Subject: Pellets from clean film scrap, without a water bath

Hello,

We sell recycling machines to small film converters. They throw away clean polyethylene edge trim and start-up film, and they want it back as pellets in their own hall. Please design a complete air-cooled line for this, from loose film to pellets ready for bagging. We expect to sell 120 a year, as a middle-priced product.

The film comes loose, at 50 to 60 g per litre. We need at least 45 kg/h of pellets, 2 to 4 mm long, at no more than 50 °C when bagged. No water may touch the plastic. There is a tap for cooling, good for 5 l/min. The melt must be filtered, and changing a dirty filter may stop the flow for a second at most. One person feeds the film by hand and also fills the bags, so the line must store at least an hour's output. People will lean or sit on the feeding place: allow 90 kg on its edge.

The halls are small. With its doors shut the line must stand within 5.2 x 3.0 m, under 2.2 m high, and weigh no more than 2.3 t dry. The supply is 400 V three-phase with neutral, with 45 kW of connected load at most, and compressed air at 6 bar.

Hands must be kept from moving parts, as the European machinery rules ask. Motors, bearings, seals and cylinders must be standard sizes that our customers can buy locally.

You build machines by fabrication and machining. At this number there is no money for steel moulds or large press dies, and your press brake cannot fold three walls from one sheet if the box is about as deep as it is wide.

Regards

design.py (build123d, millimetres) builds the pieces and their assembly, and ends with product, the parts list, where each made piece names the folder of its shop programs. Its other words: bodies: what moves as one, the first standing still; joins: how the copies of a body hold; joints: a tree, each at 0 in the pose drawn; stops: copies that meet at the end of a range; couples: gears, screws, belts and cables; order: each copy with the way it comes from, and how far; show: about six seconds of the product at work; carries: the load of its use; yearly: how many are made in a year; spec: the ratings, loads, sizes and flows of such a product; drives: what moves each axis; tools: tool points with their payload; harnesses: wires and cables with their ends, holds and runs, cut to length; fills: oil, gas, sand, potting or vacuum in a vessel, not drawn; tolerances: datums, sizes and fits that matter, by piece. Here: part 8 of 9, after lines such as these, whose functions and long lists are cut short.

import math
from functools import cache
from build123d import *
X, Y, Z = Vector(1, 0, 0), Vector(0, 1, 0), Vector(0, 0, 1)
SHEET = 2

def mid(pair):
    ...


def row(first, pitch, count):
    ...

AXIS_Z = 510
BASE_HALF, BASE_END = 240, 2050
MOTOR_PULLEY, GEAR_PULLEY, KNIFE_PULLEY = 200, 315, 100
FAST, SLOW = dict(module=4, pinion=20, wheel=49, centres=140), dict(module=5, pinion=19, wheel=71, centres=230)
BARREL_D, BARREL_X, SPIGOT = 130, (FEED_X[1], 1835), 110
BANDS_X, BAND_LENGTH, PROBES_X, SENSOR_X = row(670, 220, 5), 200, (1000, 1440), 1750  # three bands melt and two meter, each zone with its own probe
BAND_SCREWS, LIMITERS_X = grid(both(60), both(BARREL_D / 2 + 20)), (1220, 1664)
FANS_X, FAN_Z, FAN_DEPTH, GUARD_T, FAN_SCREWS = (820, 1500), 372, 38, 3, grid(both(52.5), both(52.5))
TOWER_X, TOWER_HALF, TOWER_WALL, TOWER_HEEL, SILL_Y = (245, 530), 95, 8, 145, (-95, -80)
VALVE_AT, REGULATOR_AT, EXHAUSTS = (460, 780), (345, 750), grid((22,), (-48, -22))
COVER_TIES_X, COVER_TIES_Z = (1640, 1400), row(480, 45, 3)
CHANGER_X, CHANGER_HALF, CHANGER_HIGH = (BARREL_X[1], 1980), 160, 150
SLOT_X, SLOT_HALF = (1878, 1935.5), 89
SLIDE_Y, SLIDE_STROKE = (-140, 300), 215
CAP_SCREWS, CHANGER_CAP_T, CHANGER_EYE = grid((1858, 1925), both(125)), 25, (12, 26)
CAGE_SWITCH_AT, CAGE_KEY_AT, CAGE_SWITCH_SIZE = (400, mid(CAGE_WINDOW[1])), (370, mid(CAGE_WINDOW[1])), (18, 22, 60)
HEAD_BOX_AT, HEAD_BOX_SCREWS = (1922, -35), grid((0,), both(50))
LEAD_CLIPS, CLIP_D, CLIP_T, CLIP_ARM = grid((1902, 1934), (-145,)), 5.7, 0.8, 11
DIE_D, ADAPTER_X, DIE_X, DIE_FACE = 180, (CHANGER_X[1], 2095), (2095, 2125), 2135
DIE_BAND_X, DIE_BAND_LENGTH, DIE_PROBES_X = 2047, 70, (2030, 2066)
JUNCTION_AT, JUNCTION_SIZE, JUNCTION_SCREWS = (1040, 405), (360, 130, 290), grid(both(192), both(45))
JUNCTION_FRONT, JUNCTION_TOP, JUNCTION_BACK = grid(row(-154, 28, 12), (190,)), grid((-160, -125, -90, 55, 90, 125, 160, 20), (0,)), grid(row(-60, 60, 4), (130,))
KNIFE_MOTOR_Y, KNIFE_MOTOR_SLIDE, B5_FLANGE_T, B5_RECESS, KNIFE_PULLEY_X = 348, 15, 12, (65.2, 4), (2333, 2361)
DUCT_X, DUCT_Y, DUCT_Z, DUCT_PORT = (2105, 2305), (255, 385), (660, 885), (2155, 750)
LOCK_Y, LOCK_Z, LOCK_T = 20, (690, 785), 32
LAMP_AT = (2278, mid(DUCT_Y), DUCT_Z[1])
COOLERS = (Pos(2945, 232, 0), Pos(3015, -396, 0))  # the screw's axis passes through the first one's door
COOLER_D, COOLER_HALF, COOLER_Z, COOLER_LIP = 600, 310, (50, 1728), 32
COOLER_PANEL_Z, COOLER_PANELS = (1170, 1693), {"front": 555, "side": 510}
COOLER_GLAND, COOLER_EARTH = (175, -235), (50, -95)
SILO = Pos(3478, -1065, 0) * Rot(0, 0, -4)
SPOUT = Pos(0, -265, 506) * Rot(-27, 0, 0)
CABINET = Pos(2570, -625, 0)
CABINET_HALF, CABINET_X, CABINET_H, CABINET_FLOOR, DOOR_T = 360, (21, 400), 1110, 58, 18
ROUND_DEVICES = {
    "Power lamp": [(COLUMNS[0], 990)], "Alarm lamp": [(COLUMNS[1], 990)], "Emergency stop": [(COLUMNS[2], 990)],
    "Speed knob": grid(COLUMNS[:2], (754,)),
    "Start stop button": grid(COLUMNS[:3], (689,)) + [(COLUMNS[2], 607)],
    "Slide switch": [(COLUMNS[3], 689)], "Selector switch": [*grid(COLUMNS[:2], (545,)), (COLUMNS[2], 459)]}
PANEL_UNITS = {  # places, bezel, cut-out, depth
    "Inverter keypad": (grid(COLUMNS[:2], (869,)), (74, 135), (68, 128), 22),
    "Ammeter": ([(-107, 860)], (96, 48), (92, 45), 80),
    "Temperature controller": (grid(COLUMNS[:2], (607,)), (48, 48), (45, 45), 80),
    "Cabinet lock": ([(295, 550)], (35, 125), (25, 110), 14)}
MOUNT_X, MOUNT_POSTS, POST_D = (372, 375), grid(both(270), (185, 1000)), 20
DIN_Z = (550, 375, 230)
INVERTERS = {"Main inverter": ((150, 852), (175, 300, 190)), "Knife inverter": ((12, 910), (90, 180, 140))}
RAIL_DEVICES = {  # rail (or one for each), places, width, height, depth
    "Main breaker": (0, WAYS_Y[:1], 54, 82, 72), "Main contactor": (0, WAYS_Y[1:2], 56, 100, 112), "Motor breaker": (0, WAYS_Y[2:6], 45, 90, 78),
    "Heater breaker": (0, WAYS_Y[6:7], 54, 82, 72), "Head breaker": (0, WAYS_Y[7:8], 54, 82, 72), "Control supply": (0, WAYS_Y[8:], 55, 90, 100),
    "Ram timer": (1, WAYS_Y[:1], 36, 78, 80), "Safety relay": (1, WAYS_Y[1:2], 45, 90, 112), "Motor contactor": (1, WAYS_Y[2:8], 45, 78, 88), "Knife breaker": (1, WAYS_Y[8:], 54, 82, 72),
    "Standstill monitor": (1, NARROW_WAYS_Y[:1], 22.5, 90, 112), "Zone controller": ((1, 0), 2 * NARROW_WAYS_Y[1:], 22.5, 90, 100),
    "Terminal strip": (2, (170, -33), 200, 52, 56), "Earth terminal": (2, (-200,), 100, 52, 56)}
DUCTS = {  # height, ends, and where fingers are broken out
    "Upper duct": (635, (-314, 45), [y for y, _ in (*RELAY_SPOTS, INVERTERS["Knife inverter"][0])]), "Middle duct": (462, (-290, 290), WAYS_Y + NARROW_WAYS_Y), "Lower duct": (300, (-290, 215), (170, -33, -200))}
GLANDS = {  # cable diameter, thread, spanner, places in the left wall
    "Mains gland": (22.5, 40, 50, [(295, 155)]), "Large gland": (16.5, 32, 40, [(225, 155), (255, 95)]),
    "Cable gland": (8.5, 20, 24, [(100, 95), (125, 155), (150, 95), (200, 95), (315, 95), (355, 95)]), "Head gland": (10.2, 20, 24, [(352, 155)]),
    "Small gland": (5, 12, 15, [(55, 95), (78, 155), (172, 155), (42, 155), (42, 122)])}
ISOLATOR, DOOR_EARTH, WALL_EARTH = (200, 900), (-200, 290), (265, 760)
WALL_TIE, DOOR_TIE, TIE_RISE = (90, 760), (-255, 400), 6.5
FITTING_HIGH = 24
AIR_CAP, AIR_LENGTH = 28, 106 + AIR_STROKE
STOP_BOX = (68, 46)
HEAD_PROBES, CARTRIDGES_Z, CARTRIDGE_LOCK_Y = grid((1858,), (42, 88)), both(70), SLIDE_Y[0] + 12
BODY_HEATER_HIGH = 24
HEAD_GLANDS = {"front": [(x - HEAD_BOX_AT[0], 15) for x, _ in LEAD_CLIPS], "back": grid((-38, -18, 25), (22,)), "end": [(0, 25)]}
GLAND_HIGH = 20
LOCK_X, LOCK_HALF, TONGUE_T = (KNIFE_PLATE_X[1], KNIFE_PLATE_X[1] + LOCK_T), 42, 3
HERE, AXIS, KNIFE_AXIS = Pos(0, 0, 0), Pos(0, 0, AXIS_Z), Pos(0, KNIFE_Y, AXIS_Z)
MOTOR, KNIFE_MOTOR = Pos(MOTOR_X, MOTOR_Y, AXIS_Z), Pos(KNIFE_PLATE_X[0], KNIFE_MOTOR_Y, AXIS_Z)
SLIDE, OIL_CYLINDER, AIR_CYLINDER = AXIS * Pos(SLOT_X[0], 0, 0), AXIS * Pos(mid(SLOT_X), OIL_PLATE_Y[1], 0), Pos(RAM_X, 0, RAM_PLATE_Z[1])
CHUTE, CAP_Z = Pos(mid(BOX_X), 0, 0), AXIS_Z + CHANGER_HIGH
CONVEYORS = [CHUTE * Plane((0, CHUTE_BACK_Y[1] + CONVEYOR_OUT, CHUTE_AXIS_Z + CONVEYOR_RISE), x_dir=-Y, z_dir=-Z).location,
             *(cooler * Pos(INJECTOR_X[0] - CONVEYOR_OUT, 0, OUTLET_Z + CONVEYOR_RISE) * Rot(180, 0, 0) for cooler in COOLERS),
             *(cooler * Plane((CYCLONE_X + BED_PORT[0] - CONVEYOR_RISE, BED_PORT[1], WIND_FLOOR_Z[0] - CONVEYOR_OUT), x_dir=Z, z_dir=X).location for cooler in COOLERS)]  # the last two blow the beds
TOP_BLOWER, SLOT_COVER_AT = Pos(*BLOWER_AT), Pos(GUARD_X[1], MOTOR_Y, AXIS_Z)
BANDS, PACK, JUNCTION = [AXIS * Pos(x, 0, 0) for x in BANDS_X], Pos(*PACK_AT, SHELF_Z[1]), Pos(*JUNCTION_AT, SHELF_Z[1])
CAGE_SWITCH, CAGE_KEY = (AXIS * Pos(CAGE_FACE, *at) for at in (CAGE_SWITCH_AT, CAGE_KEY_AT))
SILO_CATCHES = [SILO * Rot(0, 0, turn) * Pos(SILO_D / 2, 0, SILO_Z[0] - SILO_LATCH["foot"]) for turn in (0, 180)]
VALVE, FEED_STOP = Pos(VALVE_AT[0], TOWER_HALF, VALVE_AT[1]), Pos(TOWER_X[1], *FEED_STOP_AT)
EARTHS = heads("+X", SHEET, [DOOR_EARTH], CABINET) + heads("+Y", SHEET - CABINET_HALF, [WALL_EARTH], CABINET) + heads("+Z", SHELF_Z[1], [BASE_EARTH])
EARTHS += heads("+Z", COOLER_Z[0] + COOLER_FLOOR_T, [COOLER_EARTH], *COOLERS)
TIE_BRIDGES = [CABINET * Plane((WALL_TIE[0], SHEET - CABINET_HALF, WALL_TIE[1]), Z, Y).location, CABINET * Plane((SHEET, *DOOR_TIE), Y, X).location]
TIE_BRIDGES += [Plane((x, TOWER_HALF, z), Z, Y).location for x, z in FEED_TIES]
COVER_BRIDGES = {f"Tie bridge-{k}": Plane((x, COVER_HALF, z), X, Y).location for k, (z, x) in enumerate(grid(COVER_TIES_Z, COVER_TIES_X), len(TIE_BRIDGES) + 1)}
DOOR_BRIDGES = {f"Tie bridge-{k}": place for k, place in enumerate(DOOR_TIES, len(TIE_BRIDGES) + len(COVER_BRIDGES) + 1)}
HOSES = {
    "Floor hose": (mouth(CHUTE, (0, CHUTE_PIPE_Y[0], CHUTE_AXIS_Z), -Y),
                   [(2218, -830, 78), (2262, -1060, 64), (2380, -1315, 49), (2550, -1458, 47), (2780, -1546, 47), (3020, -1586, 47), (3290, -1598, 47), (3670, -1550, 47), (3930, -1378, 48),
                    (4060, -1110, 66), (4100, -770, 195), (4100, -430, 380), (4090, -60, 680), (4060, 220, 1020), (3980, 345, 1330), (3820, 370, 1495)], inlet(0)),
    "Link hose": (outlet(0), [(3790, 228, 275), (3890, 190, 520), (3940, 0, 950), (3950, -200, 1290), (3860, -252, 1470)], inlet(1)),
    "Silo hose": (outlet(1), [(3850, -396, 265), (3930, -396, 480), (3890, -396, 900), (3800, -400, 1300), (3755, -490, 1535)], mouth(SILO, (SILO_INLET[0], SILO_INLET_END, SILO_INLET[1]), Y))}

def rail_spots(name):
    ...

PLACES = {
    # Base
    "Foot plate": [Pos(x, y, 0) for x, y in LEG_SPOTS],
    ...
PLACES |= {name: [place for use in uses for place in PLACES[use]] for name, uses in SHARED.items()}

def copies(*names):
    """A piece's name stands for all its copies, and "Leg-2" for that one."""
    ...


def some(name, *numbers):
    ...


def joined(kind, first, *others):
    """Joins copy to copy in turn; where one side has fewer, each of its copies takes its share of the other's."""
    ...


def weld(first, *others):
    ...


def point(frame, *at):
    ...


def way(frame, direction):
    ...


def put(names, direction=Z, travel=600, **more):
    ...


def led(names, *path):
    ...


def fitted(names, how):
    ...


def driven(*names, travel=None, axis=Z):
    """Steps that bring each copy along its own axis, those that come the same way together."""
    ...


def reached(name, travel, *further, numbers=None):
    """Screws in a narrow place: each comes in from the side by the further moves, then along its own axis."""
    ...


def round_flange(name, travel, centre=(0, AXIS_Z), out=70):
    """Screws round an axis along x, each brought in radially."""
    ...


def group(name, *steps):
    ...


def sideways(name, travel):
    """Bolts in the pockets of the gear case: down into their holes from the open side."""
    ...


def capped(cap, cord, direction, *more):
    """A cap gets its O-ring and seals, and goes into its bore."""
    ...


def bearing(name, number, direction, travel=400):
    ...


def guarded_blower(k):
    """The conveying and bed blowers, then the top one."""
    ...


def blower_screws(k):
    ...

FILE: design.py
def from_behind(nuts, opening):
    """Clinch nuts behind a wall: each is passed through the opening, and squeezed into its hole."""
    steps = []
    for copy in nuts:
        name, _, number = copy.rpartition("-")
        place = PLACES[name][int(number) - 1]
        axis, across = Vector(way(place, Z)), Vector(opening(place.position)) - place.position
        across = (across - axis * across.dot(axis)).normalized()
        steps.append(led(copy, *([round(v, 3) for v in move] for move in (8 * axis, 70 * across, -120 * axis))))
    return steps


def tower_steps(k):
    """Cooling tower k: the cyclone is welded into its deck, and the shell is let down over it."""
    own = lambda name: f"{name}-{k}"
    share = lambda name: copies(name)[(k - 1) * len(PLACES[name]) // 2:k * len(PLACES[name]) // 2]
    return [
        group(f"cyclone {k}", put(own("Tower deck")), put(own("Cyclone cone")), put(own("Cyclone drum")), put(own("Cyclone inlet"), X), put(own("Cyclone flange")),
              group(f"bed {k}", put(own("Wind box floor")), put(own("Drop pipe"), Z, 900), put(own("Bed screen")), put(own("Bed drum"))), put(f"@bed {k}", -Z, 900)),
        group(f"cyclone lid {k}", put(own("Cyclone lid")), put(own("Vent pipe")), put(own("Vent screen"))),
        group(f"injector {k}", put(own("Tower floor")), put(share("Foot nut")), put(f"Earth stud-{3 + k}"), put(f"Earth nut-{3 + k}"), put(f"Cable gland-{6 + k}"), put(own("Injector plate")), put(own("Injector nozzle"), X), put(own("Injector pipe"), X), put(f"@cyclone {k}")),
        group(f"tower {k}", put(f"@injector {k}"), put(("First tower shell", "Second tower shell")[k - 1], Z, 1800), put(own("Tower far wall"), Y), put(share("Roof lug")),
              put(f"@cyclone lid {k}"), *driven(*share("Cyclone screw")), put(own("Tower top")), *driven(*share("Roof screw")),
              *from_behind(share("Tower panel nut"), lambda at: point(COOLERS[k - 1], COOLER_D / 2, 0, mid(COOLER_PANEL_Z))), *from_behind(share("Tower back nut"), lambda at: point(COOLERS[k - 1], 0, 0, at.Z)),
              *([led("Tower door stop", (60, 0, 0), (0, -80, 0), (700, 0, 0)), put("Tower door", -X), put(["Hinge pin half-3", "Hinge eye half-3"], -X), put(["Hinge pin half-4", "Hinge eye half-4"], -X), put(["Tower lock", "Tower lock handle"], -X),
                 *(led(f"{name}-1", (30, 0, 0), (0, -40, 0), (700, 0, 0)) for name in ("Lock cam", "Cam lock washer", "Cam screw"))] if k == 1 else []),
              put(share("Foot lock nut"), -Z, 30), put(share("Levelling foot"), -Z, 100), guarded_blower(k + 1), led(f"@blower {k + 1}", (-10, 0, 0), (0, 0, 150), (0, -97, 0), (700, 0, 0)),
              *(step for name in ("Blower lock washer", "Blower screw") for y, first in ((70, 4 * k + 1), (-70, 4 * k + 3)) for step in reached(name, 14, (0, y, 0), (700, 0, 0), numbers=(first, first + 1))),
              guarded_blower(k + 3), led(f"@blower {k + 3}", (0, 0, -8), (0, 12, 0), (700, 0, 0)),
              *(step for name in ("Blower lock washer", "Blower screw") for n, y in enumerate((8, 8, -30, -30), 4 * k + 9) for step in reached(name, 14, (0, y, 0), (700, 0, 0), numbers=[n])),
              put(own("Tower back"), X), *driven(*share("Tower back screw")),
              group(f"front panel {k}", put(own("Tower front panel")), put(own("Tower sign"), -X)), put(f"@front panel {k}", -X), put(own("Tower side panel"), -Y),
              *driven(*share("Tower panel screw"))),
        put(f"@tower {k}", Z, 2000)]


SILO_Y = way(SILO, Y)
SILO_CONE, TOWER_SIDES = ["Right silo cone half", "Left silo cone half"], ["Left tower side", "Right tower side"]
ORDER = [
    *(group(f"fan bracket {k}", put(f"Fan bracket-{k}"), *driven(*some("Fan bracket nut", *row(4 * k - 3, 1, 4)))) for k in (1, 2)),
    group("base", put("Foot plate"), put("Leg"), put("Drive rail"), put("Drive end tube"), put("Base rail"), put("Cross member"), put("Bonding nut", X, 200), put("Tube cap"), put("Pack shelf", Y), put("Gearbox bed"), put("End wall"),
          put("Motor bearer"), put("Bearer cap", X), put("Motor plate"), put("Jack lug"), put("Barrel saddle"), put("Head stand"), *driven("Bonding washer", "Bonding screw"),
          put("Stool cheek"), put("Stool plate"), put("Stand gusset"), put("@fan bracket 1"), put("@fan bracket 2"), put("Earth stud-3")),
    put("@base"),
    group("input", put("Input shaft"), bearing("Input", 1, -X), bearing("Input", 2, X)),
    group("middle", put("Middle shaft"), put("Middle key"), put("Middle wheel", -X), bearing("Middle", 1, -X), bearing("Middle", 2, X)),
    group("output", put("Output shaft"), put("Output key"), put("Output wheel", -X), put("Output spacer", -X), bearing("Output", 1, -X), bearing("Output", 2, X)),
    group("gears", put("@output"), put("@middle", -Y), put("@input", -Y)),
    group("gearbox", put("Lower gear case"), put("Split dowel"), put("@gears"), put("Upper gear case"), *sideways("Split bolt", 42),
          *capped("Input cap-1", "Input O-ring-1", -X, put("Input seal", -X)), *capped("Input end cap-1", "Input O-ring-2", X), *capped("Middle cap-1", "Middle O-ring-1", -X), *capped("Middle cap-2", "Middle O-ring-2", X),
          *capped("Output cap-1", "Output O-ring-1", -X, put("Output seal", -X)), *driven("Cap screw"),
          put(["Large hatch gasket", "Small hatch gasket"]), put(["Large hatch", "Small hatch"]), *driven("Hatch screw"), put(["Breather", "Eye bolt-2"]), put(["Oil level glass", "Drain plug-1"], -Y)),
    put("Foot dowel"), led("@gearbox", (0, 0, 20), (-140, 0, 0), (0, 0, 700)), *sideways("Case bolt", 42),
    put("Oil way O-ring", X, 20), *capped("Thrust housing-1", "Output O-ring-2", X, put("Filler plug"), put("Drain plug-2", -Z)), *round_flange("Thrust housing screw", 85), put(["Thrust bearing inner", "Thrust bearing outer"], X, 200), put("Thrust ring", X, 100),
    *capped("Seal ring-1", "Seal O-ring-1", X, put("Thrust seal", -X)),
    put(["Main motor", "Main motor shaft"]), *driven("Motor washer", travel=20), *driven("Motor bolt", "Motor nut", "Jack lock nut", "Jack screw"),
    put("Pulley key"), group("guard wall", put("Guard wall"), put("Guard floor", -X), *driven("Hood nut", "Slot cover nut"),
                             group("slot cover", put("Slot cover"), put("Hub collar", X)), put("@slot cover", X), *driven("Slot cover screw")),
    put("@guard wall", -X), *driven("Guard wall screw"), put(["Motor pulley", "Gearbox pulley"], -X), put("Pulley washer", -X), put("Pulley lock washer", -X), *driven("Pulley bolt"), fitted("Main belt", "wound"),
    put("Barrel fan"), *driven("Barrel fan screw"),
    group("liner", put("Feed liner"), fitted("Liner O-ring", "opened")), group("intake", put("Feed housing"), put("@liner", X, 320), *driven("Liner screw"), put("Water fitting", Y, 60)),
    led("@intake", (20, 0, 0), (0, 0, 500)), *round_flange("Feed housing screw", 52), led("Barrel", (10, 0, 0), (0, 0, 500)), *round_flange("Barrel rear screw", 47), *driven(*some("Barrel jack nut", 1, 2), *some("Barrel jack", 1, 2)),
    group("screw", put("Extruder screw"), put("Screw key-1"), put("Screw key-2", -Z)), put("@screw", X, 2100), *driven("Draw rod"), put("Draw washer", -X), *driven("Draw nut"),
    group("slide", put("Slide plate"), put("Breaker pin", -X), put("Breaker plate", -X), put("Screen pack", -X), put("Screen ring", -X), put("Cartridge heater", -Y), *driven("Cartridge set screw", travel=20)),
    group("sleeve", put("Sealing sleeve"), fitted("Back-up ring", "opened"), fitted("Sleeve O-ring", "opened")),
    group("changer", put("Changer body"), put("@slide", Y), put("@sleeve", -X), put("Sleeve spring", -X), put("Body heater", Y, 320), put("Changer cap"), *driven("Changer cap screw"), put("Head terminal box"), put("Lead clip"), *driven("Terminal box screw", "Lead clip screw"), put(["Thermocouple-2", "Heat limiter-2"])),
    led("@changer", (6, 0, 0), (0, 0, 600)), *round_flange("Barrel front screw", 52), *driven(*some("Barrel jack nut", 3, 4), *some("Barrel jack", 3, 4)),
    group("changer cylinder", put("Oil cylinder plate"), put(["Changer cylinder", "Changer piston"], Y), *driven("Changer cylinder screw"), put("Rod lock nut", -Y, 60)),
    put("Tie tube", Y), put("@changer cylinder", Y), *driven("Tie bolt"),
    group("changer guard", put("Changer guard"), put("Changer guard front", -X), put("Changer door", -X), *(put([f"Hinge pin half-{k}", f"Hinge eye half-{k}"], -X) for k in (5, 6)),
          put("Door switch", -X), put("Door switch actuator", -X), *driven("Door switch screw"), put("Lead grommet-1", -Z, 20), put("Lead grommet-2", Z, 20)),
    put("@changer guard", Y, 700), *driven("Changer guard screw"),
    group("die", put("Die plate"), put("Spreader", -X)), put("Die adapter", X), put("@die", X), *driven("Die bolt"), put("Barrel heater", Y), put("Heater front half", -Y), *driven("Heater screw", travel=300),
    put("Die heater", X), put(["Thermocouple-3", "Heat limiter-3"], -Z, 60), put("Cutter stay", X), put([*some("Thermocouple", 1, 4), *some("Heat limiter", 1, 4), "Pressure sensor"], Y), *reached("Rupture plug", 30, (0, -500, 0)),
    put(["Power pack", "Junction box"]), *driven("Power pack screw", "Junction box screw"), put("Earth nut-3"),
    put("Ram"),
    group("feed tower", put("Tower base"), put(TOWER_SIDES), put(["Tower wall", "Tower sill"]), put("Tray arm", -Y), put("Tower roof"), put("Ram cylinder plate"), put(some("Tie bridge", 3, 4), Y), put("Guide bush"),
          group("air valve", put("Air valve"), put("Air silencer", X)), put("@air valve", Y), put("Filter regulator", Y), *driven("Air unit screw")),
    put("@feed tower"), *reached("Tower screw", 60, (0, -400, 0)), put("Guide rod"), *driven("Guide rod nut", travel=60),
    group("ram cylinder", put(["Ram cylinder", "Ram piston"]), put("Ram lock nut", -Z)), put("@ram cylinder"), *reached("Ram cylinder screw", 40, (0, -400, 0), numbers=(2, 4, 1, 3)),
    group("shroud", put("Barrel shroud"), put("Cover hoop"), put("Insulation board", -Z), *driven("Insulation screw", "Insulation washer", "Insulation nut")),
    put("@shroud"), *driven("Hoop screw"), group("rear cover", put("Rear cover"), put(list(COVER_BRIDGES), Y)), led("@rear cover", (0, 25, 0), (0, 0, 900)),
    group("front cover", put("Front cover"), *driven("Name plate nut"), put("Cover filler", Y, 20), put("Name plate", -Y), *driven("Name plate screw")), led("@front cover", (0, 0, 20), (0, -600, 0)), *driven("Cover screw"),
    group("tray", put("Tray pan"), put("Tray end"), put("Tray back")), led("@tray", (0, 0, 5), (0, -25, 0), (0, 0, 800)),
    *driven(*some("Tray screw", 1, 2, 3, 4), travel=200), *reached("Tray screw", 60, (0, -400, 0), numbers=(5, 6)), put(["Feed stop box", "Feed stop button"], X, 80), *driven("Stop box screw"),
    group("drive panel", put("Drive panel"), *driven("Shaft cover nut"), put("Panel rib-1", -Z), put("Panel rib-2"), put("Panel baffle", X), put("Panel spacer", X)),
    group("hood", put("Hood skin"), *driven("Strip nut"), put("Hood rim"), put("Hood top"), put("Hood back", -Z), put("Hood bracket", -Z), put("@drive panel"), *driven("Panel screw"),
          put("Shaft cover", -X), *driven("Shaft cover screw")),
    put("@hood", Z, 800), *driven("Hood screw"), put("Eye bolt-1"), put("Wall pad", X, 50),
    group("upper bolt", put("Upper wall bolt"), put("Wall bolt nut-1", -X)), put("@upper bolt", X, 60), group("lower bolt", put("Lower wall bolt"), put("Wall bolt nut-2", -X)), put("@lower bolt", X, 60),
    put("Service strip", -Y), *driven("Strip screw"),
    group("air duct", put("Air duct"), *driven("Blower nut")),
    group("jet", put("Feed pipe"), put("Injector nozzle-3", -Y)),
    group("chute", put("Chute trough"), put("Chute slope"), put("Chute collar-1", -Y), put("Chute collar-2", Y), put("@jet", Y), put("Chute back", Y), put("Chute nose", -Y), put("Chute pipe", -Y), put("Hose stop", -Y)),
    group("cutter", put("Cutter box"), put("Cutter frame", X), put("@chute", -Z), led("Quench pipe", (0, -45, 0), (0, 0, 400)),
          put("Duct stay", Y), put("Duct front", Y), put("@air duct", Y), put("Duct floor", Y), put("Lamp nut", Y), put("Duct back", Y)),
    put("@cutter", X), *driven("Stay screw"), guarded_blower(1), put("@blower 1", Y), *blower_screws(1),
    group("knife rotor", put("Knife shaft"), bearing("Knife", 1, -X), put("Knife bearing spacer", X), bearing("Knife", 2, X)),
    group("knife cap", put("Knife housing cap"), put("Knife seal", X)),
    group("knife spindle", put("Knife housing"), put("Knife quill", -X), put("Wave washer", -X), put("@knife rotor", -X), put("@knife cap", -X), *driven("Knife cap screw"), put(some("Knife key", 1, 2))),
    group("knife head", put("Knife hub"), *driven("Knife pin", axis=-Z, travel=20), *driven("Knife", axis=-Z, travel=40), *driven("Knife lock washer", travel=10), *driven("Knife screw")),
    group("knife door", put("Knife plate"), put(list(DOOR_BRIDGES), X), put("@knife spindle", X), *driven("Knife housing screw"), put("Quill lock nut", -X), put("@knife head", -X), *driven("Hub set screw", travel=200),
          put(["Knife motor", "Knife motor shaft"], -X), *driven("Knife motor bolt"), *round_flange("Knife motor nut", 16, (KNIFE_MOTOR_Y, AXIS_Z), 45), put("Knife key-3"), put("Knife pulley", X), *driven("Pulley set screw", travel=45),
          fitted("Knife belt", "wound"), put("Knife belt guard", X), *driven("Belt guard screw"), put("Lid interlock", X), *driven("Interlock screw"), put("Swing washer", X), *driven("Shoulder screw", travel=25)),
    put("@knife door", X), *driven("Knife door screw"), *(put([f"Barrel hinge pin half-{k}", f"Barrel hinge eye half-{k}"], X) for k in (1, 2)),
    group("lid", put("Cutter lid"), *driven("Lid nut"), put("Lid keeper", -Y), put("Sight pane"), put("Sight ring"), *driven("Sight screw"), put("Lid tongue", X), *driven("Tongue screw")), put("@lid"),
    put(["Hinge pin half-1", "Hinge eye half-1"]), put(["Hinge pin half-2", "Hinge eye half-2"]), put(["Lid latch base", "Lid latch lever"], -Y),
    guarded_blower(6), put("@blower 6"), *blower_screws(6), put(["Lamp base", "Lamp arm"]),
    *tower_steps(1), *tower_steps(2),
    group("stand", put(some("Stand cap", 1, 2, 3, 4)), put("Stand leg"), put(some("Stand cap", 5, 6, 7, 8)), put("Foot gusset", Z, 1500), put("Stand low rail", Z, 1500), put("Stand tie", Z, 1500), put("Stand apron"), put("Stand top rail"), put("Bolt sleeve")),
    put("@stand", Z, 2000),
    group("cone", put(SILO_CONE[0]), put(SILO_CONE[1], way(SILO, -X)), put("Silo flange-2"), *driven("Silo catch", axis=X, travel=50), put("Cone hinge lug", [-v for v in SILO_Y]), put("Gate plate-1", -Z), put("Gate spacer", -Z), put("Gate plate-2", -Z), put("Spout", -Z), put("Gate blade", way(SILO * SPOUT, -Y))),
    group("silo", put("Silo shell"), put("Silo flange-1", -Z), put("Silo lid"), put("Vent pipe-3"), put("Vent screen-3"), put("Silo inlet", SILO_Y), put("Silo lug"), put("Silo hinge lug", [-v for v in SILO_Y]), *(put(name, [-v for v in SILO_Y]) for name in ("Window tape", "Silo window", "Window frame")),
          *driven("Window screw"), *reached("Window nut", 30, (0, 0, -700)), put("@cone", -Z), *driven("Silo hinge bolt", "Silo hinge nut")),
    led("@silo", (0, 0, 10), [-900 * v for v in SILO_Y]), *driven("Silo bolt", "Silo nut"),
    *(led([f"Silo latch base-{k}", f"Silo latch lever-{k}"], [40 * v for v in way(catch, Y)], [600 * v for v in way(catch, X)]) for k, catch in enumerate(SILO_CATCHES, 1)), put("Silo latch grip", -Z, 60),
    group("panel", put("Mounting plate"), put([*INVERTERS, "Solid state relay", "DIN rail", *DUCTS], -X), *driven("Unit screw", "DIN rail screw", "Duct screw"), put(list(RAIL_DEVICES), -X)),
    group("door", put("Cabinet door"), put("Tie bridge-2", X), put("Earth stud-1", X), put("Earth nut-1", X), put([*ROUND_DEVICES, *PANEL_UNITS, "Cabinet lock handle"], -X), put("Contact block", X),
          put("Lock cam-2", X), put("Cam lock washer-2", X), *driven("Cam screw-2"), put("Door buffer", X)),
    group("cabinet", put("Cabinet shell"), put("Cabinet floor", Z, 1200), put("Mounting post", -X), put("Tie bridge-1", Y, 100), put("Earth stud-2", Y, 100), put("Earth nut-2", Y, 100), put(["Cabinet header", "Cabinet sill"], -X), put("Cabinet roof"), put("Cabinet eye bolt"), *driven("Cabinet eye nut"),
          put("@panel", -X), *driven("Mounting plate screw"), put("Cabinet fan", Y, 100), put("Inlet guard-7", Y, 100), put("Fan guard", -Y), *driven("Cabinet fan screw"),
          put(["Mains gland", "Large gland", *some("Cable gland", *range(1, 7)), "Head gland", "Small gland", "Isolator handle"], Y), led([f"{size} gland nut" for size in ("Mains", "Large", "Cable", "Small")], (0, -28, 0), (0, 0, 80), (0, -40, 0), (-600, 0, 0)), led("Isolator switch", (0, -30, 0), (-400, 0, 0)),
          put(["Cabinet hinge pin half-1", "Cabinet hinge eye half-1"], -X), put(["Cabinet hinge pin half-2", "Cabinet hinge eye half-2"], -X), led("@door", (0, -12, 0), (-600, 0, 0))),
    put("@cabinet", Z, 2000), fitted(list(HOSES), "threaded"), fitted("Hose clamp", "opened")]

JOINS = [
    *weld("Foot plate", "Leg"), *weld(some("Leg", 1, 2, 3, 4), "Drive end tube"), *weld("Leg-5", "Drive rail-2"), *weld(some("Leg", 6, 7, 8, 9), some("Base rail", 1, 2, 1, 2)),
    *weld("Drive rail", "Drive end tube-1", "Drive end tube-2", "Gearbox bed", "Motor bearer-1", "Motor bearer-2"), *weld("Drive rail-2", "Base rail", "End wall"), *weld("Cross member", "Base rail-1", "Base rail-2"),
    *weld("Tube cap", [*some("Drive end tube", 1, 2, 1, 2), "Base rail"]), *weld("Motor plate", "Motor bearer", "Jack lug"), *weld("Motor bearer", "Bearer cap"), *weld("Barrel saddle", "Cross member-2"),
    *weld("Base rail", "Bonding nut", "Head stand", "Stool cheek", "Fan bracket-1", "Fan bracket-2"), *weld("Head stand", "Stool plate", "Stand gusset"), *weld("Stool plate", "Stool cheek"), *weld("Pack shelf", "Base rail-2"),
    *weld("Guard wall", "Guard floor"), *weld("Hood rim", "Hood skin", "Hood top"), *weld("Hood top", "Hood back", "Hood bracket"), *weld("Drive panel", "Panel rib", "Panel spacer"), *weld("Panel rib", "Panel baffle"),
    *joined("press", "Strip nut", "Hood skin"), *joined("press", "Tower panel nut", ["First tower shell", "Second tower shell"]),
    *joined("press", "Tower back nut", ["First tower shell", "Tower far wall-1", "Second tower shell", "Tower far wall-2"]),
    *joined("press", "Fan bracket nut", "Fan bracket"), *joined("press", "Name plate nut", "Front cover"), *joined("press", "Lid nut", "Cutter lid"),
    *joined("press", "Hood nut", "Guard wall"), *joined("press", "Blower nut", "Air duct"),
    *joined("press", "Input seal", "Input cap"), *joined("press", "Output seal", "Output cap"), *joined("press", "Thrust seal", "Seal ring"), *joined("press", "Knife seal", "Knife housing cap"),
    *joined("press", "Split dowel", "Lower gear case"), *joined("press", "Foot dowel", "Gearbox bed"), *joined("press", "Middle shaft", "Middle wheel"), *joined("press", "Output shaft", "Output wheel"),
    *joined("press", "Input shaft", "Input bearing inner"), *joined("press", "Middle shaft", "Middle bearing inner"), *joined("press", "Output shaft", "Output bearing inner", "Thrust bearing inner"), *joined("press", "Knife shaft", "Knife bearing inner"),
    *joined("clamp", ["Barrel heater", "Heater front half"], "Barrel"), *joined("clamp", "Die heater", "Die adapter"), *joined("snap", "Screen ring", "Slide plate"), *joined("press", "Breaker pin", "Slide plate"),
    *weld(TOWER_SIDES, "Tower base", "Tower wall", "Tower sill", "Tower roof"), *weld("Tower wall", "Tower base", "Tower roof"), *weld("Tower sill", "Tower base"),
    *weld("Tower roof", "Ram cylinder plate"), *joined("press", "Guide bush", "Ram cylinder plate"),
    *weld("Barrel shroud", "Cover hoop"), *weld("Front cover", "Cover filler"), *weld("Tray pan", "Tray end", "Tray back"),
    *weld("Changer guard front", "Changer guard", some("Hinge pin half", 5, 6)), *weld("Changer door", some("Hinge eye half", 5, 6)), *joined("snap", "Lead grommet", "Changer guard"),
    *weld("Slot cover", "Hub collar"), *joined("press", "Slot cover nut", "Guard wall"), *joined("press", "Shaft cover nut", "Drive panel"), *weld("Tray arm", ["Left tower side", "Tower sill"], "Tower base"), *joined("press", "Knife pin", "Knife hub"),
    *weld("Cutter frame", "Barrel hinge pin half"), *weld("Knife plate", "Barrel hinge eye half", list(DOOR_BRIDGES)),
    *weld("Cutter box", "Cutter frame", "Chute collar", "Quench pipe", "Duct stay", "Lid latch base", some("Hinge pin half", 1, 2)), *weld("Cutter lid", "Lid keeper", some("Hinge eye half", 1, 2)),
    *weld("Duct front", "Quench pipe", "Duct stay", "Air duct"), *weld("Duct floor", "Air duct", "Duct front", "Duct back"), *weld("Air duct", "Duct back", "Lamp nut"),
    *weld("Chute collar-1", "Chute collar-2"), *weld("Chute trough", "Chute collar", "Chute back", "Chute nose", "Chute pipe", "Chute slope"), *weld("Chute pipe", "Hose stop"),
    *weld("Chute slope", "Chute collar", ["Chute pipe", "Feed pipe"]), *weld("Feed pipe", "Chute back", "Injector nozzle-3"), *weld("Chute collar-2", "Cutter frame"),
    *weld(["First tower shell", "Second tower shell"], "Tower far wall", "Tower floor", "Tower deck"), *weld("Tower far wall", "Tower floor", "Tower deck"),
    *weld("Roof lug", [wall for k, shell in enumerate(("First tower shell", "Second tower shell"), 1) for wall in (shell, shell, shell, f"Tower far wall-{k}")]),
    *weld("Tower front panel", "Tower sign"), *weld("Tower floor", "Foot nut"),
    *weld("First tower shell", "Tower door stop", some("Hinge pin half", 3, 4)), *weld("Tower door", some("Hinge eye half", 3, 4)), *joined("snap", "Tower lock", "Tower door"),
    *weld("Cyclone cone", "Tower deck", "Cyclone drum", "Bed drum"), *weld("Bed drum", "Bed screen", "Wind box floor"), *weld("Drop pipe", "Bed screen", "Wind box floor"),
    *weld("Cyclone drum", "Cyclone flange", "Cyclone inlet"), *weld("Vent pipe", ["Cyclone lid", "Silo lid"], "Vent screen"),
    *weld("Injector plate", "Tower floor", some("Injector nozzle", 1, 2), "Injector pipe"), *weld("Drop pipe", "Injector pipe"),
    *weld("Stand leg", some("Stand cap", 1, 2, 3, 4), some("Stand cap", 5, 6, 7, 8), "Stand top rail", "Stand low rail", "Foot gusset"), *weld("Stand top rail", "Stand apron", "Bolt sleeve"),
    *weld("Stand tie-1", "Stand low rail"), *weld("Stand tie-2", some("Stand leg", 2, 4)),
    *weld("Silo shell", "Silo flange-1", "Silo lid", "Silo inlet", "Silo lug", "Silo latch base"), *joined("glue", "Window tape", "Silo shell", "Silo window"),
    *weld("Silo hinge lug", "Silo flange-1", "Silo shell"), *weld("Silo latch base", "Silo flange-1"), *weld("Cone hinge lug", "Silo flange-2", SILO_CONE[::-1]),
    *weld(*SILO_CONE), *weld(SILO_CONE, "Silo flange-2", "Silo catch", "Gate plate-1"), *weld("Silo flange-2", "Silo catch"), *joined("press", "Silo latch grip", "Silo latch lever"), *weld("Gate spacer", "Gate plate"), *weld("Gate plate-2", "Spout"),
    *weld("Cabinet shell", "Cabinet floor", "Cabinet roof", "Cabinet sill", "Mounting post", "Cabinet hinge pin half"), *weld("Cabinet header", "Cabinet roof"), *weld("Cabinet door", "Cabinet hinge eye half"),
    *weld("Earth stud", ["Cabinet door", "Cabinet shell", "Pack shelf", "Tower floor"]),
    *weld(some("Tie bridge", 1, 2), ["Cabinet shell", "Cabinet door"]), *weld(some("Tie bridge", 3, 4), "Tower wall"), *weld(list(COVER_BRIDGES), "Rear cover"),
    *joined("snap", list(PANEL_UNITS), "Cabinet door"), *joined("glue", "Door buffer", "Cabinet door"), *([f"{name}-{k}", f"DIN rail-{DIN_Z.index(z) + 1}", "snap"] for name in RAIL_DEVICES for k, (_, z) in enumerate(rail_spots(name), 1)),
    *joined("clamp", "Hose clamp", list(HOSES)), *joined("clamp", list(HOSES), ["Chute pipe", "Cyclone inlet-1", "Injector pipe-1", "Cyclone inlet-2", "Injector pipe-2", "Silo inlet"])]

SLOW_RATIO, FAST_RATIO, BELT_RATIO = SLOW["wheel"] / SLOW["pinion"], FAST["wheel"] / FAST["pinion"], GEAR_PULLEY / MOTOR_PULLEY
RATIO = SLOW_RATIO * FAST_RATIO * BELT_RATIO
MOTOR_TORQUE, MOTOR_RPM, EFFICIENCY = 120, 1470, 0.93
SCREW_TORQUE = round(MOTOR_TORQUE * RATIO * EFFICIENCY)
# The screw turns at up to 102 rpm. The throat's 0.9 litres of loose film (55 g a litre), rammed 20 times a minute, hold the output to about 60 kg/h:
# two knives at 1400 rpm then cut the twenty 3 mm strands into pellets 2.7 long.

# Supply: 400 V three-phase with neutral, through the isolator and the 63 A main breaker; 58 A with all drives at full load and the heaters on half the time. From the cabinet:
#   main motor 34 A from its inverter; knife motor 2.6 A by a breaker and its inverter; three conveying blowers 1.6 A and the oil pump 3.4 A, each by a breaker and a contactor;
#   the top blower, 0.7 A, is looped from the chute's, and each bed blower, 1.6 A, from its tower's;
#   melting zone 6 kW and metering zone 4 kW (20 A breaker, 4 mm2 trunk); changer zone 3.1 kW and die zone 1.5 kW (10 A breaker, 1.5 mm2 trunk). Each zone has its thermocouple, controller, solid-state relay and limiter, each trunk its contactor and its own neutral.
# 230 V, from the head's breaker: barrel fans (each switched by its zone's controller), cabinet fan, controllers, ammeter, control supply.
# 24 V 4 A: coils, lamps, air valve (by the ram timer), oil valve (only while its key switch is held and the changer's door is shut; whoever changes a screen takes the key along), lid lock, reed switches, pressure sensor; 3.8 A with all of them on.
# The emergency stops on the door and the feed tower, in series with the lid lock's contact, open the safety relay. That drops the main contactor and takes the 24 V from the
# start buttons, the ram timer and both valves: the ram rises, the accumulator empties, and each drive, which holds itself through its stop button, must be started anew.
# The lid stays locked until the knives' stop button is held and the standstill monitor finds no voltage left on their motor.
# The knives start only after the die has held its heat for 45 minutes: the cutter's stays have then grown to within 0.05 of their length, and the gap is as it was set.
# The ram runs only while the screw does. A heat limiter drops its trunk's contactor; a cold barrel or 250 bar of melt pressure stops the main inverter.
# Air: 6 bar from outside. Water: 3 l/min from outside, round the feed liner. Oil: 120 to 160 bar from the power pack's accumulator.

def terminal(on, frame, at, out, by="screw", **more):
    return {"on": on, "by": by, "at": point(frame, *at), "out": way(frame, out), **more}


def hold(frame, at, along, **how):
    return {"at": point(frame, *at), "along": way(frame, along), **how}


def inside(*spots):
    return [point(CABINET, *spot) for spot in spots]


CORNER = 8  # what a rounded corner saves


def course(places, *via, dressed=False):
    """A run with its free lengths, from each end or hold to the next through the points between. A springy one leaves each along its way out."""
    def lead(name, toward):
        place, spot = places[name], Vector(places[name]["at"])
        chord = Vector(toward) - spot
        out = Vector(place["out"]) if "out" in place else Vector(place["along"]) * math.copysign(1, Vector(place["along"]).dot(chord))
        return [spot] if dressed else [spot, spot + out * min(chord.length / 4, 45)]

    run, points = [via[0]], []
    for step in via[1:]:
        if not isinstance(step, str):
            points.append(list(step))
            continue
        line = [places[run[-1]]["at"], *points, places[step]["at"]]
        line = [*lead(run[-1], line[1]), *map(Vector, points), *lead(step, line[-2])[::-1]]
        run, points = [*run, round(sum((b - a).length for a, b in zip(line, line[1:])) - CORNER * len(points) * dressed), *points, step], []
    return run

def cable(name, kind, d, cores, start, via, finish, **more):
    """One cable or hose; via lists points and holds, cores lists (net, colour, amps)."""
    holds = {f"h{k}": step for k, step in enumerate(via) if isinstance(step, dict)}
    ends = {"a": start, "b": finish}
    steps = [f"h{k}" if isinstance(step, dict) else step for k, step in enumerate(via)]
    line = {"kind": kind, "d": d, "from": "a", "to": "b", **({"cores": [[net, str(k), str(k), colour, amps] for k, (net, colour, amps) in enumerate(cores, 1)]} if cores else {})}
    return {"name": name, "ends": ends, "holds": holds, "runs": [course(ends | holds, "a", *steps, "b")], "cables": [line], **more}


def loom(name, ends, holds, runs, nets, **more):
    """Single wires: each net of (name, wire, amps, ends) is looped from end to end, and has one pin on each."""
    pins, wires = {key: [] for key in ends}, []
    for net, wire, amps, chain in nets:
        chain = chain.split()
        for key in chain:
            pins[key] += [net] * (net not in pins[key])
        wires += [[net, f"{a}.{pins[a].index(net) + 1}", f"{b}.{pins[b].index(net) + 1}", wire, amps] for a, b in zip(chain, chain[1:])]
    return {"name": name, "ends": ends, "holds": holds, "runs": [{"via": course(ends | holds, *via, dressed="dressed" in how), **how} for via, how in runs], "wires": wires, **more}


PHASES, COLOURS = ("L1", "L2", "L3"), ("brown", "black", "grey")
EARTH = ("PE", "green-yellow", 0)


def three_phase(prefix, amps):
    return [(prefix + phase, colour, amps) for phase, colour in zip(PHASES, COLOURS)]


def signals(*nets):
    return [(net, "white", 0.3) for net in nets]


def rail_end(name, k, side, shift=0, pitch=5):
    """The terminals on the upper (side 1) or lower (-1) face of a device on a rail."""
    (y, z), height = rail_spots(name)[k - 1], RAIL_DEVICES[name][3]
    return terminal(f"{name}-{k}", CABINET, (MOUNT_X[0] - 32, y + shift, z + side * height / 2), Z * side, row=[0, 1, 0], pitch=pitch)


def plate_end(copy, at, size, shift=0, depth=70, pitch=6):
    """The terminals under an inverter or a solid-state relay."""
    return terminal(copy, CABINET, (MOUNT_X[0] - depth, at[0] + shift, at[1] - size[1] / 2 + 16), -Z, row=[0, 1, 0], pitch=pitch)


def junction_end(face, k):
    y, high = JUNCTION_SIZE[1] / 2 + GLAND_HIGH, JUNCTION_SIZE[2] + GLAND_HIGH
    u, v = {"front": JUNCTION_FRONT, "top": JUNCTION_TOP, "back": JUNCTION_BACK}[face][k]
    at, out = {"front": ((u, -y, v), -Y), "top": ((u, v, high), Z), "back": ((u, y, v), Y)}[face]
    return terminal("Junction box-1", JUNCTION, at, out, pitch=2)


def leaving_cabinet(gland, k, *within):
    """From a terminal by the points within, out through a gland, and down to the floor."""
    d, _, _, spots = GLANDS[gland]
    x, z = spots[k - 1]
    return [*inside(*within), hold(CABINET, (x, CABINET_HALF + 8, z), Y, by=f"{gland}-{k}"), *inside((x, CABINET_HALF + 130 + 1.3 * z, d / 2 + 1))]


def floor_way(lane, *xs):
    """Round the cutter and along the back of the extruder, side by side."""
    return [(2560 + lane, 330 + lane / 2, 10), *((x, 560 + lane, 10) for x in xs)]


def blower_end(k, at=(0, 150, -80), out=Y):
    """On the terminal box of a conveying blower."""
    return terminal(f"Conveying blower-{k}", CONVEYORS[k - 1], at, out, pitch=2)


def tied_to(k, d):
    """A bundle of that diameter on a tie bridge."""
    return hold(PLACES["Tie bridge"][k - 1], (0, 0, TIE_RISE + d / 2), X, tie=f"Tie bridge-{k}")


def along_door(d, *numbers):
    return [tied_to(len(TIE_BRIDGES) + len(COVER_BRIDGES) + k, d) for k in numbers]


def into_tower(k):
    x, y = COOLER_GLAND
    return [hold(COOLERS[k - 1], (x, y, COOLER_Z[0] + 12), Z, by=f"Cable gland-{6 + k}"), point(COOLERS[k - 1], x, y, 350)]


def motor_cores(number, amps):
    return [*three_phase(f"M{number}", amps), EARTH]


def isolator_end(side):
    return terminal("Isolator switch-1", CABINET, (ISOLATOR[0], CABINET_HALF - 45, ISOLATOR[1] + side * 40), Z * side, row=[0, 1, 0], pitch=12)


BAND_AMPS = 8.7
BARREL_ZONES = [(net, colour, BAND_AMPS) for net, colour in zip(("Z1L1", "Z1L2", "Z1L3", "Z4L1", "Z4L2"), 2 * COLOURS)]  # one core for each band
HEAD_ZONES = list(zip(("Z2L1", "Z2L2", "Z3L3"), COLOURS, (6.7, 6.7, 6.5)))  # two phases for the changer, one for the die
POWER_CABLES = [
    cable("Mains", "5x16 cable", 22.5, [*three_phase("Mains", 58), ("N", "blue", 9), EARTH], isolator_end(-1),
          [*leaving_cabinet("Mains gland", 1, (200, 290, 600), (235, 215, 290)), (2880, 400, 13)], {"by": "open", "at": [2900, 960, 13], "out": [0, -1, 0]}),
    cable("Main motor", "4x10 screened cable", 16.5, motor_cores(5, 34), plate_end("Main inverter-1", *INVERTERS["Main inverter"], -10, 160, 12),
          [*leaving_cabinet("Large gland", 2, (200, 120, 500), (215, 170, 220)), *floor_way(220, 2300, 1500, 800), (470, 600, 10), (330, 410, 160), (200, 370, 480), (-60, 400, 700)],
          terminal("Main motor-1", MOTOR, (178, -112, 228), -Y, pitch=3)),
    cable("Knife motor", "4x1.5 screened cable", 8.5, motor_cores(6, 2.6), plate_end("Knife inverter-1", *INVERTERS["Knife inverter"], 0, 120),
          [*leaving_cabinet("Cable gland", 1, (190, -50, 600), (130, 100, 220)), (2520, -90, 8), (2410, -165, 80), (2355, -180, 220), *along_door(8.5, 3, 2, 1), (2335, 490, 285), (2280, 520, 330), (2200, 480, 385)],
          terminal("Knife motor-1", KNIFE_MOTOR, (-125, 110, -45), -Z, pitch=2)),
    cable("Chute blower", "4x1.5 cable", 8.5, motor_cores(1, 2.3), rail_end("Terminal strip", 1, -1, -12),
          [*leaving_cabinet("Cable gland", 2, (260, 150, 125), (140, 240, 140)), *floor_way(20, 2300), (2130, 565, 50), (2100, 500, 250)], blower_end(1, (-30, 100, -80), -X)),
    cable("Top blower", "4x1.5 cable", 8.5, motor_cores(1, 0.7), blower_end(1, (-30, 135, -80), -X), [(2050, 490, 320), (2020, 545, 480), (1995, 535, 650)], terminal("Blower-1", TOP_BLOWER, (0, 125, -70), Y, pitch=2)),
    cable("First tower blower", "4x1.5 cable", 8.5, motor_cores(2, 3.2), rail_end("Terminal strip", 1, -1, 48),
          [*leaving_cabinet("Cable gland", 5), (2910, 90, 6), (3030, 144, 6), (3115, 79, 6), *into_tower(1)], blower_end(2)),
    cable("Second tower blower", "4x1.5 cable", 8.5, motor_cores(3, 3.2), rail_end("Terminal strip", 1, -1, 78),
          [*leaving_cabinet("Cable gland", 6)[:-1], (2950, -130, 40), (3030, -80, 6), (3180, -176, 6), (3190, -536, 6), *into_tower(2)], blower_end(3)),
    *(cable(f"Bed blower {k}", "4x1.5 cable", 8.5, motor_cores(k + 1, 1.6), blower_end(k + 1, (30, 115, -80), X), [point(cooler, 255, -130, 460), point(cooler, 195, -165, 545)], blower_end(k + 3, (-30, 100, -80), -X))
      for k, cooler in enumerate(COOLERS, 1)),
    cable("Oil pump", "4x1.5 cable", 8.5, motor_cores(4, 3.4), rail_end("Terminal strip", 1, -1, 18),
          [*leaving_cabinet("Cable gland", 3, (270, 190, 100), (170, 260, 90)), *floor_way(50, 2300, 1600), (1420, 620, 110), (1395, 590, 380)], terminal("Power pack-1", PACK, (-55, 120, 340), Y, pitch=2)),
    cable("Heater trunk", "7x4 cable", 16.5, [*BARREL_ZONES, ("N", "blue", BAND_AMPS), EARTH], rail_end("Terminal strip", 1, -1, -80, 6),
          [*leaving_cabinet("Large gland", 1, (290, 105, 95), (228, 230, 130)), *floor_way(180, 2300, 1200), (1000, 690, 70)], junction_end("back", 0)),
    cable("Head trunk", "7x1.5 cable", 10.2, [*HEAD_ZONES, ("N", "blue", 7), ("Fan1", "black", 0.15), ("Fan2", "black", 0.15), EARTH], rail_end("Terminal strip", 1, -1, -41),
          [*leaving_cabinet("Head gland", 1, (305, 140, 115), (315, 255, 140)), (2820, 260, 8), *floor_way(80, 2300, 1300), (1175, 605, 70)], junction_end("back", 3)),
    cable("Control trunk", "12x0.5 cable", 8.5, signals("24V", "0V", "Pressure", "Limit1", "Limit2", "Ram valve", "Ram up", "Ram down", "Slide out", "Slide in", "Stop lid", "Stop feed"), rail_end("Terminal strip", 2, -1, 55),
          [*leaving_cabinet("Cable gland", 4, (290, 50, 90), (205, 200, 75)), *floor_way(140, 2300, 1200), (1055, 660, 70)], junction_end("back", 1)),
    cable("Thermocouple trunk", "6x0.22 thermocouple cable", 5, signals("TC1+", "TC1-", "TC2+", "TC2-", "TC4+", "TC4-"), rail_end("Terminal strip", 2, -1, -5),
          [*leaving_cabinet("Small gland", 3, (270, -20, 110), (175, 130, 140)), *floor_way(110, 2300, 1250), (1115, 635, 70)], junction_end("back", 2)),
    cable("Lamp", "2x0.5 cable", 5, signals("24V", "0V"), rail_end("Terminal strip", 2, -1, -40),
          [*leaving_cabinet("Small gland", 2, (250, -60, 100), (95, 120, 130)), *floor_way(0, 2300), (2030, 520, 10), (1975, 330, 20),
           hold(HERE, (1960, BASE_HALF + 3, 170), Z, by="glue", on="Base rail-2"), (1985, 330, 330), (2010, 480, 450), (2060, 500, 640), hold(HERE, (2170, DUCT_Y[1] + 3, 690), X, by="glue", on="Duct back-1"),
           hold(HERE, (LAMP_AT[0], DUCT_Y[1] + 3, 780), Z, by="glue", on="Duct back-1"), (2278, 393, 865), (2278, 384, 892)],
          terminal("Lamp base-1", Pos(*LAMP_AT), (0, 15, 7), Y, "lead")),
    cable("Lid lock", "4x0.25 cable", 5, signals("Stop", "Stop lid", "Unlock", "0V"), rail_end("Terminal strip", 2, -1, -65),
          [*leaving_cabinet("Small gland", 1, (230, -100, 80), (70, 80, 70)), (2500, -30, 4), (2400, -60, 90), (2362, -70, 300), *along_door(5, 4, 5), (2332, -68, 705)],
          terminal("Lid interlock-1", HERE, (mid(LOCK_X), LOCK_Y - LOCK_HALF, 735), -Y, pitch=2)),
    cable("Die thermocouple", "2x0.22 thermocouple cable", 5, signals("TC3+", "TC3-"), rail_end("Terminal strip", 2, -1, 15),
          [*leaving_cabinet("Small gland", 4, (240, 0, 140), (65, 150, 165)), (2480, 130, 4), (2130, 130, 4), (2072, 80, 90), (2066, 25, 260)], terminal("Thermocouple-3", AXIS, (DIE_PROBES_X[1], 0, -DIE_D / 2 - 40), -Z, "lead")),
    cable("Die limiter", "2x0.25 silicone cable", 5, signals("Limit2", "Limit3"), rail_end("Terminal strip", 2, -1, -88),
          [*leaving_cabinet("Small gland", 5, (220, -120, 110), (55, 60, 115)), (2480, 80, 4), (2130, 50, 4), (2068, -10, 90), (2062, -25, 260), (2036, -8, 330)], terminal("Heat limiter-3", AXIS, (DIE_PROBES_X[0], 0, -DIE_D / 2 - 30), -Z, "lead"))]


def under_cover(name, kind, d, cores, k, start, *via):
    """From the barrel through the window in the rear cover to the junction box."""
    finish = junction_end("front", k)
    return cable(name, kind, d, cores, start, [*via, (finish["at"][0], 225, 302)], finish, after="Rear cover-1")


def heater_lead(k, gland, *via):
    cores = [(BARREL_ZONES[k - 1][0], "brown", BAND_AMPS), ("N", "blue", BAND_AMPS), EARTH]
    return under_cover(f"Barrel heater {k}", "3x1.5 PTFE cable", 7, cores, gland, terminal(f"Barrel heater-{k}", BANDS[k - 1], (0, 95, -22), -Z, pitch=3), *via)


def fan_lead(k, gland, side, *via):
    start = terminal(f"Barrel fan-{k}", Pos(FANS_X[k - 1], 0, FAN_Z), (side * 60, 30, 15), X * side, "lead")
    return under_cover(f"Barrel fan {k}", "3x0.5 silicone cable", 5.5, [(f"Fan{k}", "brown", 0.15), ("N", "blue", 0.15), EARTH], gland, start, *via)


def probe_end(copy, x, y, z=0):
    return terminal(copy, AXIS, (x, y, z), Y, "lead")


def head_probe_end(copy, k, high):
    return terminal(copy, AXIS, (*HEAD_PROBES[k], CHANGER_HIGH + high), Z, "lead")


def head_box_end(face, k=0):
    u, z = HEAD_GLANDS[face][k]
    at, out = {"front": ((u, -44, z), -Y), "back": ((u, 52, z), Y), "end": ((62, u, z), X)}[face]
    return terminal("Head terminal box-1", Pos(*HEAD_BOX_AT, CAP_Z + CHANGER_CAP_T), at, out, pitch=2)


def valve_port(at, out, by="fitting"):
    return terminal("Air valve-1", VALVE, at, out, by)


def regulator_port(side):
    return terminal("Filter regulator-1", Pos(REGULATOR_AT[0], TOWER_HALF, REGULATOR_AT[1]), (side * 22, 22, 0), X * side, "fitting")


def head_cores(phase, amps):
    return [(HEAD_ZONES[phase][0], "brown", amps), ("N", "blue", amps), EARTH]


def cartridge_lead(k, *via):
    clip = hold(PLACES["Lead clip"][k - 1], (0, 0, CLIP_D / 2 + CLIP_T), Y, by=f"Lead clip-{k}")
    return cable(f"Slide heater {k}", *HEAD_CABLE, head_cores(k - 1, 1.3), head_box_end("front", k - 1), [clip, *via],
                 terminal(f"Cartridge heater-{k}", AXIS, (mid(SLOT_X), SLIDE_Y[0] - 10, CARTRIDGES_Z[k - 1]), -Y, "lead"))


def body_heater_lead(k, *via):
    return cable(f"Body heater {k}", "3x0.75 PTFE cable", CLIP_D, head_cores(k - 1, 5.4), head_box_end("back", k), [*via, hold(PLACES["Lead grommet"][k - 1], (0, 0, SHEET / 2), Z, by=f"Lead grommet-{k}")],
                 terminal(f"Body heater-{k}", PLACES["Body heater"][k - 1], (0, 0, BODY_HEATER_HIGH), Z, "lead"))


def water_hose(name, k, x, *via):
    start = terminal(f"Water fitting-{k}", PLACES["Water fitting"][k - 1], (0, 0, FITTING_HIGH), Z, "fitting")
    return cable(name, "PA hose 10x8", 10, [], start, via, {"by": "open", "at": [x, 540, 6], "out": [-0.6, -0.8, 0]})


def along_cover(level, d):
    """The ties of a cable from the head, on one row of the rear cover's bridges."""
    return [tied_to(k, d) for k in row(len(TIE_BRIDGES) + 1 + level * len(COVER_TIES_X), 1, len(COVER_TIES_X))]


def tower_earth(k):
    """Bonds the tower, which the pellets charge, to the earth terminal of its blower."""
    ends = {"box": terminal(f"Conveying blower-{k + 1}", CONVEYORS[k], (-30, 115, -80), -X), "stud": {"on": f"Earth stud-{3 + k}", "by": "ring M6", "at": point(EARTHS[2 + k], 0, 0, 1), "out": [0, -1, 0]}}
    return loom(f"Tower earth {k}", ends, {}, [(("box", point(COOLERS[k - 1], 55, -140, 260), "stud"), {})], [("PE", "2.5 mm2 green-yellow", 0, "box stud")])


TC_CABLE, SIGNAL_CABLE, AIR_HOSE, OIL_HOSE = ("2x0.22 thermocouple cable", 4), ("3x0.25 silicone cable", 4.5), ("PU hose 8x5.5", 8), ("hydraulic hose DN10 330 bar", 17)
HEAD_CABLE = ("3x0.75 white silicone cable", CLIP_D)
FIELD_CABLES = [
    heater_lead(1, 0, (690, 105, 410), (800, 122, 365), (875, 160, 325)), heater_lead(2, 2, (910, 110, 380)), heater_lead(3, 4, (1080, 110, 380)),
    heater_lead(4, 6, (1300, 105, 410), (1150, 125, 345)), heater_lead(5, 8, (1520, 100, 435), (1380, 120, 365), (1220, 125, 315)),
    fan_lead(1, 1, 1, (922, 80, 360)), fan_lead(2, 7, -1, (1330, 60, 340), (1160, 110, 300)),
    under_cover("Melting thermocouple", *TC_CABLE, signals("TC1+", "TC1-"), 3, probe_end("Thermocouple-1", PROBES_X[0], BARREL_D / 2 + 40), (PROBES_X[0], 138, 470), (980, 140, 360)),
    under_cover("Metering thermocouple", *TC_CABLE, signals("TC4+", "TC4-"), 9, probe_end("Thermocouple-4", PROBES_X[1], BARREL_D / 2 + 40), (1425, 136, 470), (1340, 138, 390), (1190, 145, 335)),
    under_cover("Melting limiter", *SIGNAL_CABLE, signals("24V", "Limit0"), 5, probe_end("Heat limiter-1", LIMITERS_X[0], BARREL_D / 2 + 30), (1200, 135, 470), (1060, 150, 360)),
    under_cover("Metering limiter", *SIGNAL_CABLE, signals("Limit0", "Limit1"), 10, probe_end("Heat limiter-4", LIMITERS_X[1], BARREL_D / 2 + 30), (1630, 130, 480), (1500, 135, 360), (1340, 134, 315), (1220, 142, 305)),
    under_cover("Melt pressure", *SIGNAL_CABLE, signals("24V", "0V", "Pressure"), 11, terminal("Pressure sensor-1", AXIS, (SENSOR_X - 11, 122, 0), -X, "lead"), (1660, 130, 440), (1500, 135, 335), (1340, 130, 295), (1240, 140, 290)),
    cable("Ram switches", "4x0.25 silicone cable", 5, signals("24V", "0V", "Ram up", "Ram down"), terminal("Ram cylinder-1", AIR_CYLINDER, (-12, 32, 10), Y, "lead"),
          [(362, 85, 914), (395, 104, 880), tied_to(3, 5), tied_to(4, 5), (440, 190, 632), (760, 380, 520)], junction_end("top", 0)),
    cable("Air valve", *SIGNAL_CABLE, signals("Ram valve", "0V"), valve_port((0, 32, 65), Y, "screw"), [(520, 220, 790), (790, 360, 560)], junction_end("top", 1)),
    cable("Feed stop", *SIGNAL_CABLE, signals("Stop lid", "Stop feed"), terminal("Feed stop box-1", FEED_STOP, (STOP_BOX[1] / 2, STOP_BOX[0] / 2, 0), Y, pitch=2), [(590, 190, 800), (840, 350, 590)], junction_end("top", 2)),
    cable("Oil valve", *SIGNAL_CABLE, signals("Valve out", "Valve in", "0V"), terminal("Power pack-1", PACK, (92, -70, 320), Z, pitch=2), [(1490, 265, 490), (1310, 265, 490), (1215, 360, 480)], junction_end("top", 6)),
    cable("Changer door", "4x0.5 silicone cable", 5.5, signals("Slide out", "Valve out", "Slide in", "Valve in"), terminal("Door switch-1", CAGE_SWITCH, (-12, CAGE_SWITCH_SIZE[1] / 2, 0), Y, "lead"),
          [(1800, 470, 545), (1700, 480, 572), (1450, 470, 575), (1230, 440, 545), (1090, 410, 520)], junction_end("top", 7)),
    cable("Head limiter", *SIGNAL_CABLE, signals("24V", "Limit2"), head_probe_end("Heat limiter-2", 0, 30), [(1825, 70, 725), (1770, 135, 660), (1735, 166, 560), *along_cover(0, SIGNAL_CABLE[1]), (1270, 225, 500), (1185, 350, 500)], junction_end("top", 5)),
    cable("Head thermocouple", *TC_CABLE, signals("TC2+", "TC2-"), head_probe_end("Thermocouple-2", 1, 40), [(1820, 105, 730), (1760, 145, 660), (1725, 167, 575), *along_cover(1, TC_CABLE[1]), (1250, 220, 535), (1150, 345, 520)], junction_end("top", 4)),
    cable("Head supply", "5x1.5 silicone cable", 9, [*HEAD_ZONES, ("N", "blue", 6.7), EARTH], head_box_end("back"), [(1860, 135, 705), (1775, 172, 635), *along_cover(2, 9), (1230, 215, 572), (1115, 335, 545)], junction_end("top", 3)),
    cable("Die heater", "3x0.75 white PTFE cable", CLIP_D, head_cores(2, 6.5), head_box_end("end"), [(2035, -25, 700)], terminal("Die heater-1", AXIS, (DIE_BAND_X, 0, DIE_D / 2 + 42), Z, pitch=2)),
    body_heater_lead(1, (1950, 170, 715), (1985, 245, 668), (1995, 270, 600), (1995, 275, 400), (1965, 275, 335), (1920, 275, 335)), body_heater_lead(2, (1925, 150, 730), (1910, 222, 700)),
    water_hose("Water in", 1, 660, (485, 240, 465), (505, 310, 320), (520, 345, 110), (590, 450, 6)), water_hose("Water out", 2, 710, (500, 250, 520), (540, 325, 340), (560, 355, 110), (635, 450, 6)),
    cartridge_lead(1, (1903, -235, 640), (1904, -315, 540), (1905, -300, 455)), cartridge_lead(2, (1934, -290, 690), (1928, -345, 650), (1920, -335, 595), (1912, -270, 575)),
    loom("Base earth", {"box": terminal("Junction box-1", JUNCTION, (150, -JUNCTION_SIZE[1] / 2, 70), -Y), "stud": {"on": "Earth stud-3", "by": "ring M6", "at": point(EARTHS[2], 0, 0, 1), "out": [-1, 0, 0]}}, {},
         [(("box", (1160, 290, 150), "stud"), {})], [("PE", "2.5 mm2 green-yellow", 0, "box stud")]),
    tower_earth(1), tower_earth(2),
    cable("Air supply", *AIR_HOSE, [], regulator_port(-1), [(295, 135, 715), (335, 200, 620), (380, 290, 440), (400, 330, 130), (480, 440, 5)], {"by": "open", "at": [560, 560, 5], "out": [-0.6, -0.8, 0]}),
    cable("Air feed", *AIR_HOSE, [], regulator_port(1), [], valve_port((-22, 22, REGULATOR_AT[1] - VALVE_AT[1]), -X)),
    cable("Ram down air", *AIR_HOSE, [], valve_port((10, 36, -15), Y), [(465, 195, 830), (430, 135, 930), (385, 65, 1020)], terminal("Ram cylinder-1", AIR_CYLINDER, (17, 47, AIR_LENGTH - AIR_CAP / 2 - 7), -Z, "fitting")),
    cable("Ram up air", *AIR_HOSE, [], valve_port((-10, 36, 15), Y), [(435, 178, 850), (395, 120, 915)], terminal("Ram cylinder-1", AIR_CYLINDER, (12, 32, 14), Y, "fitting")),
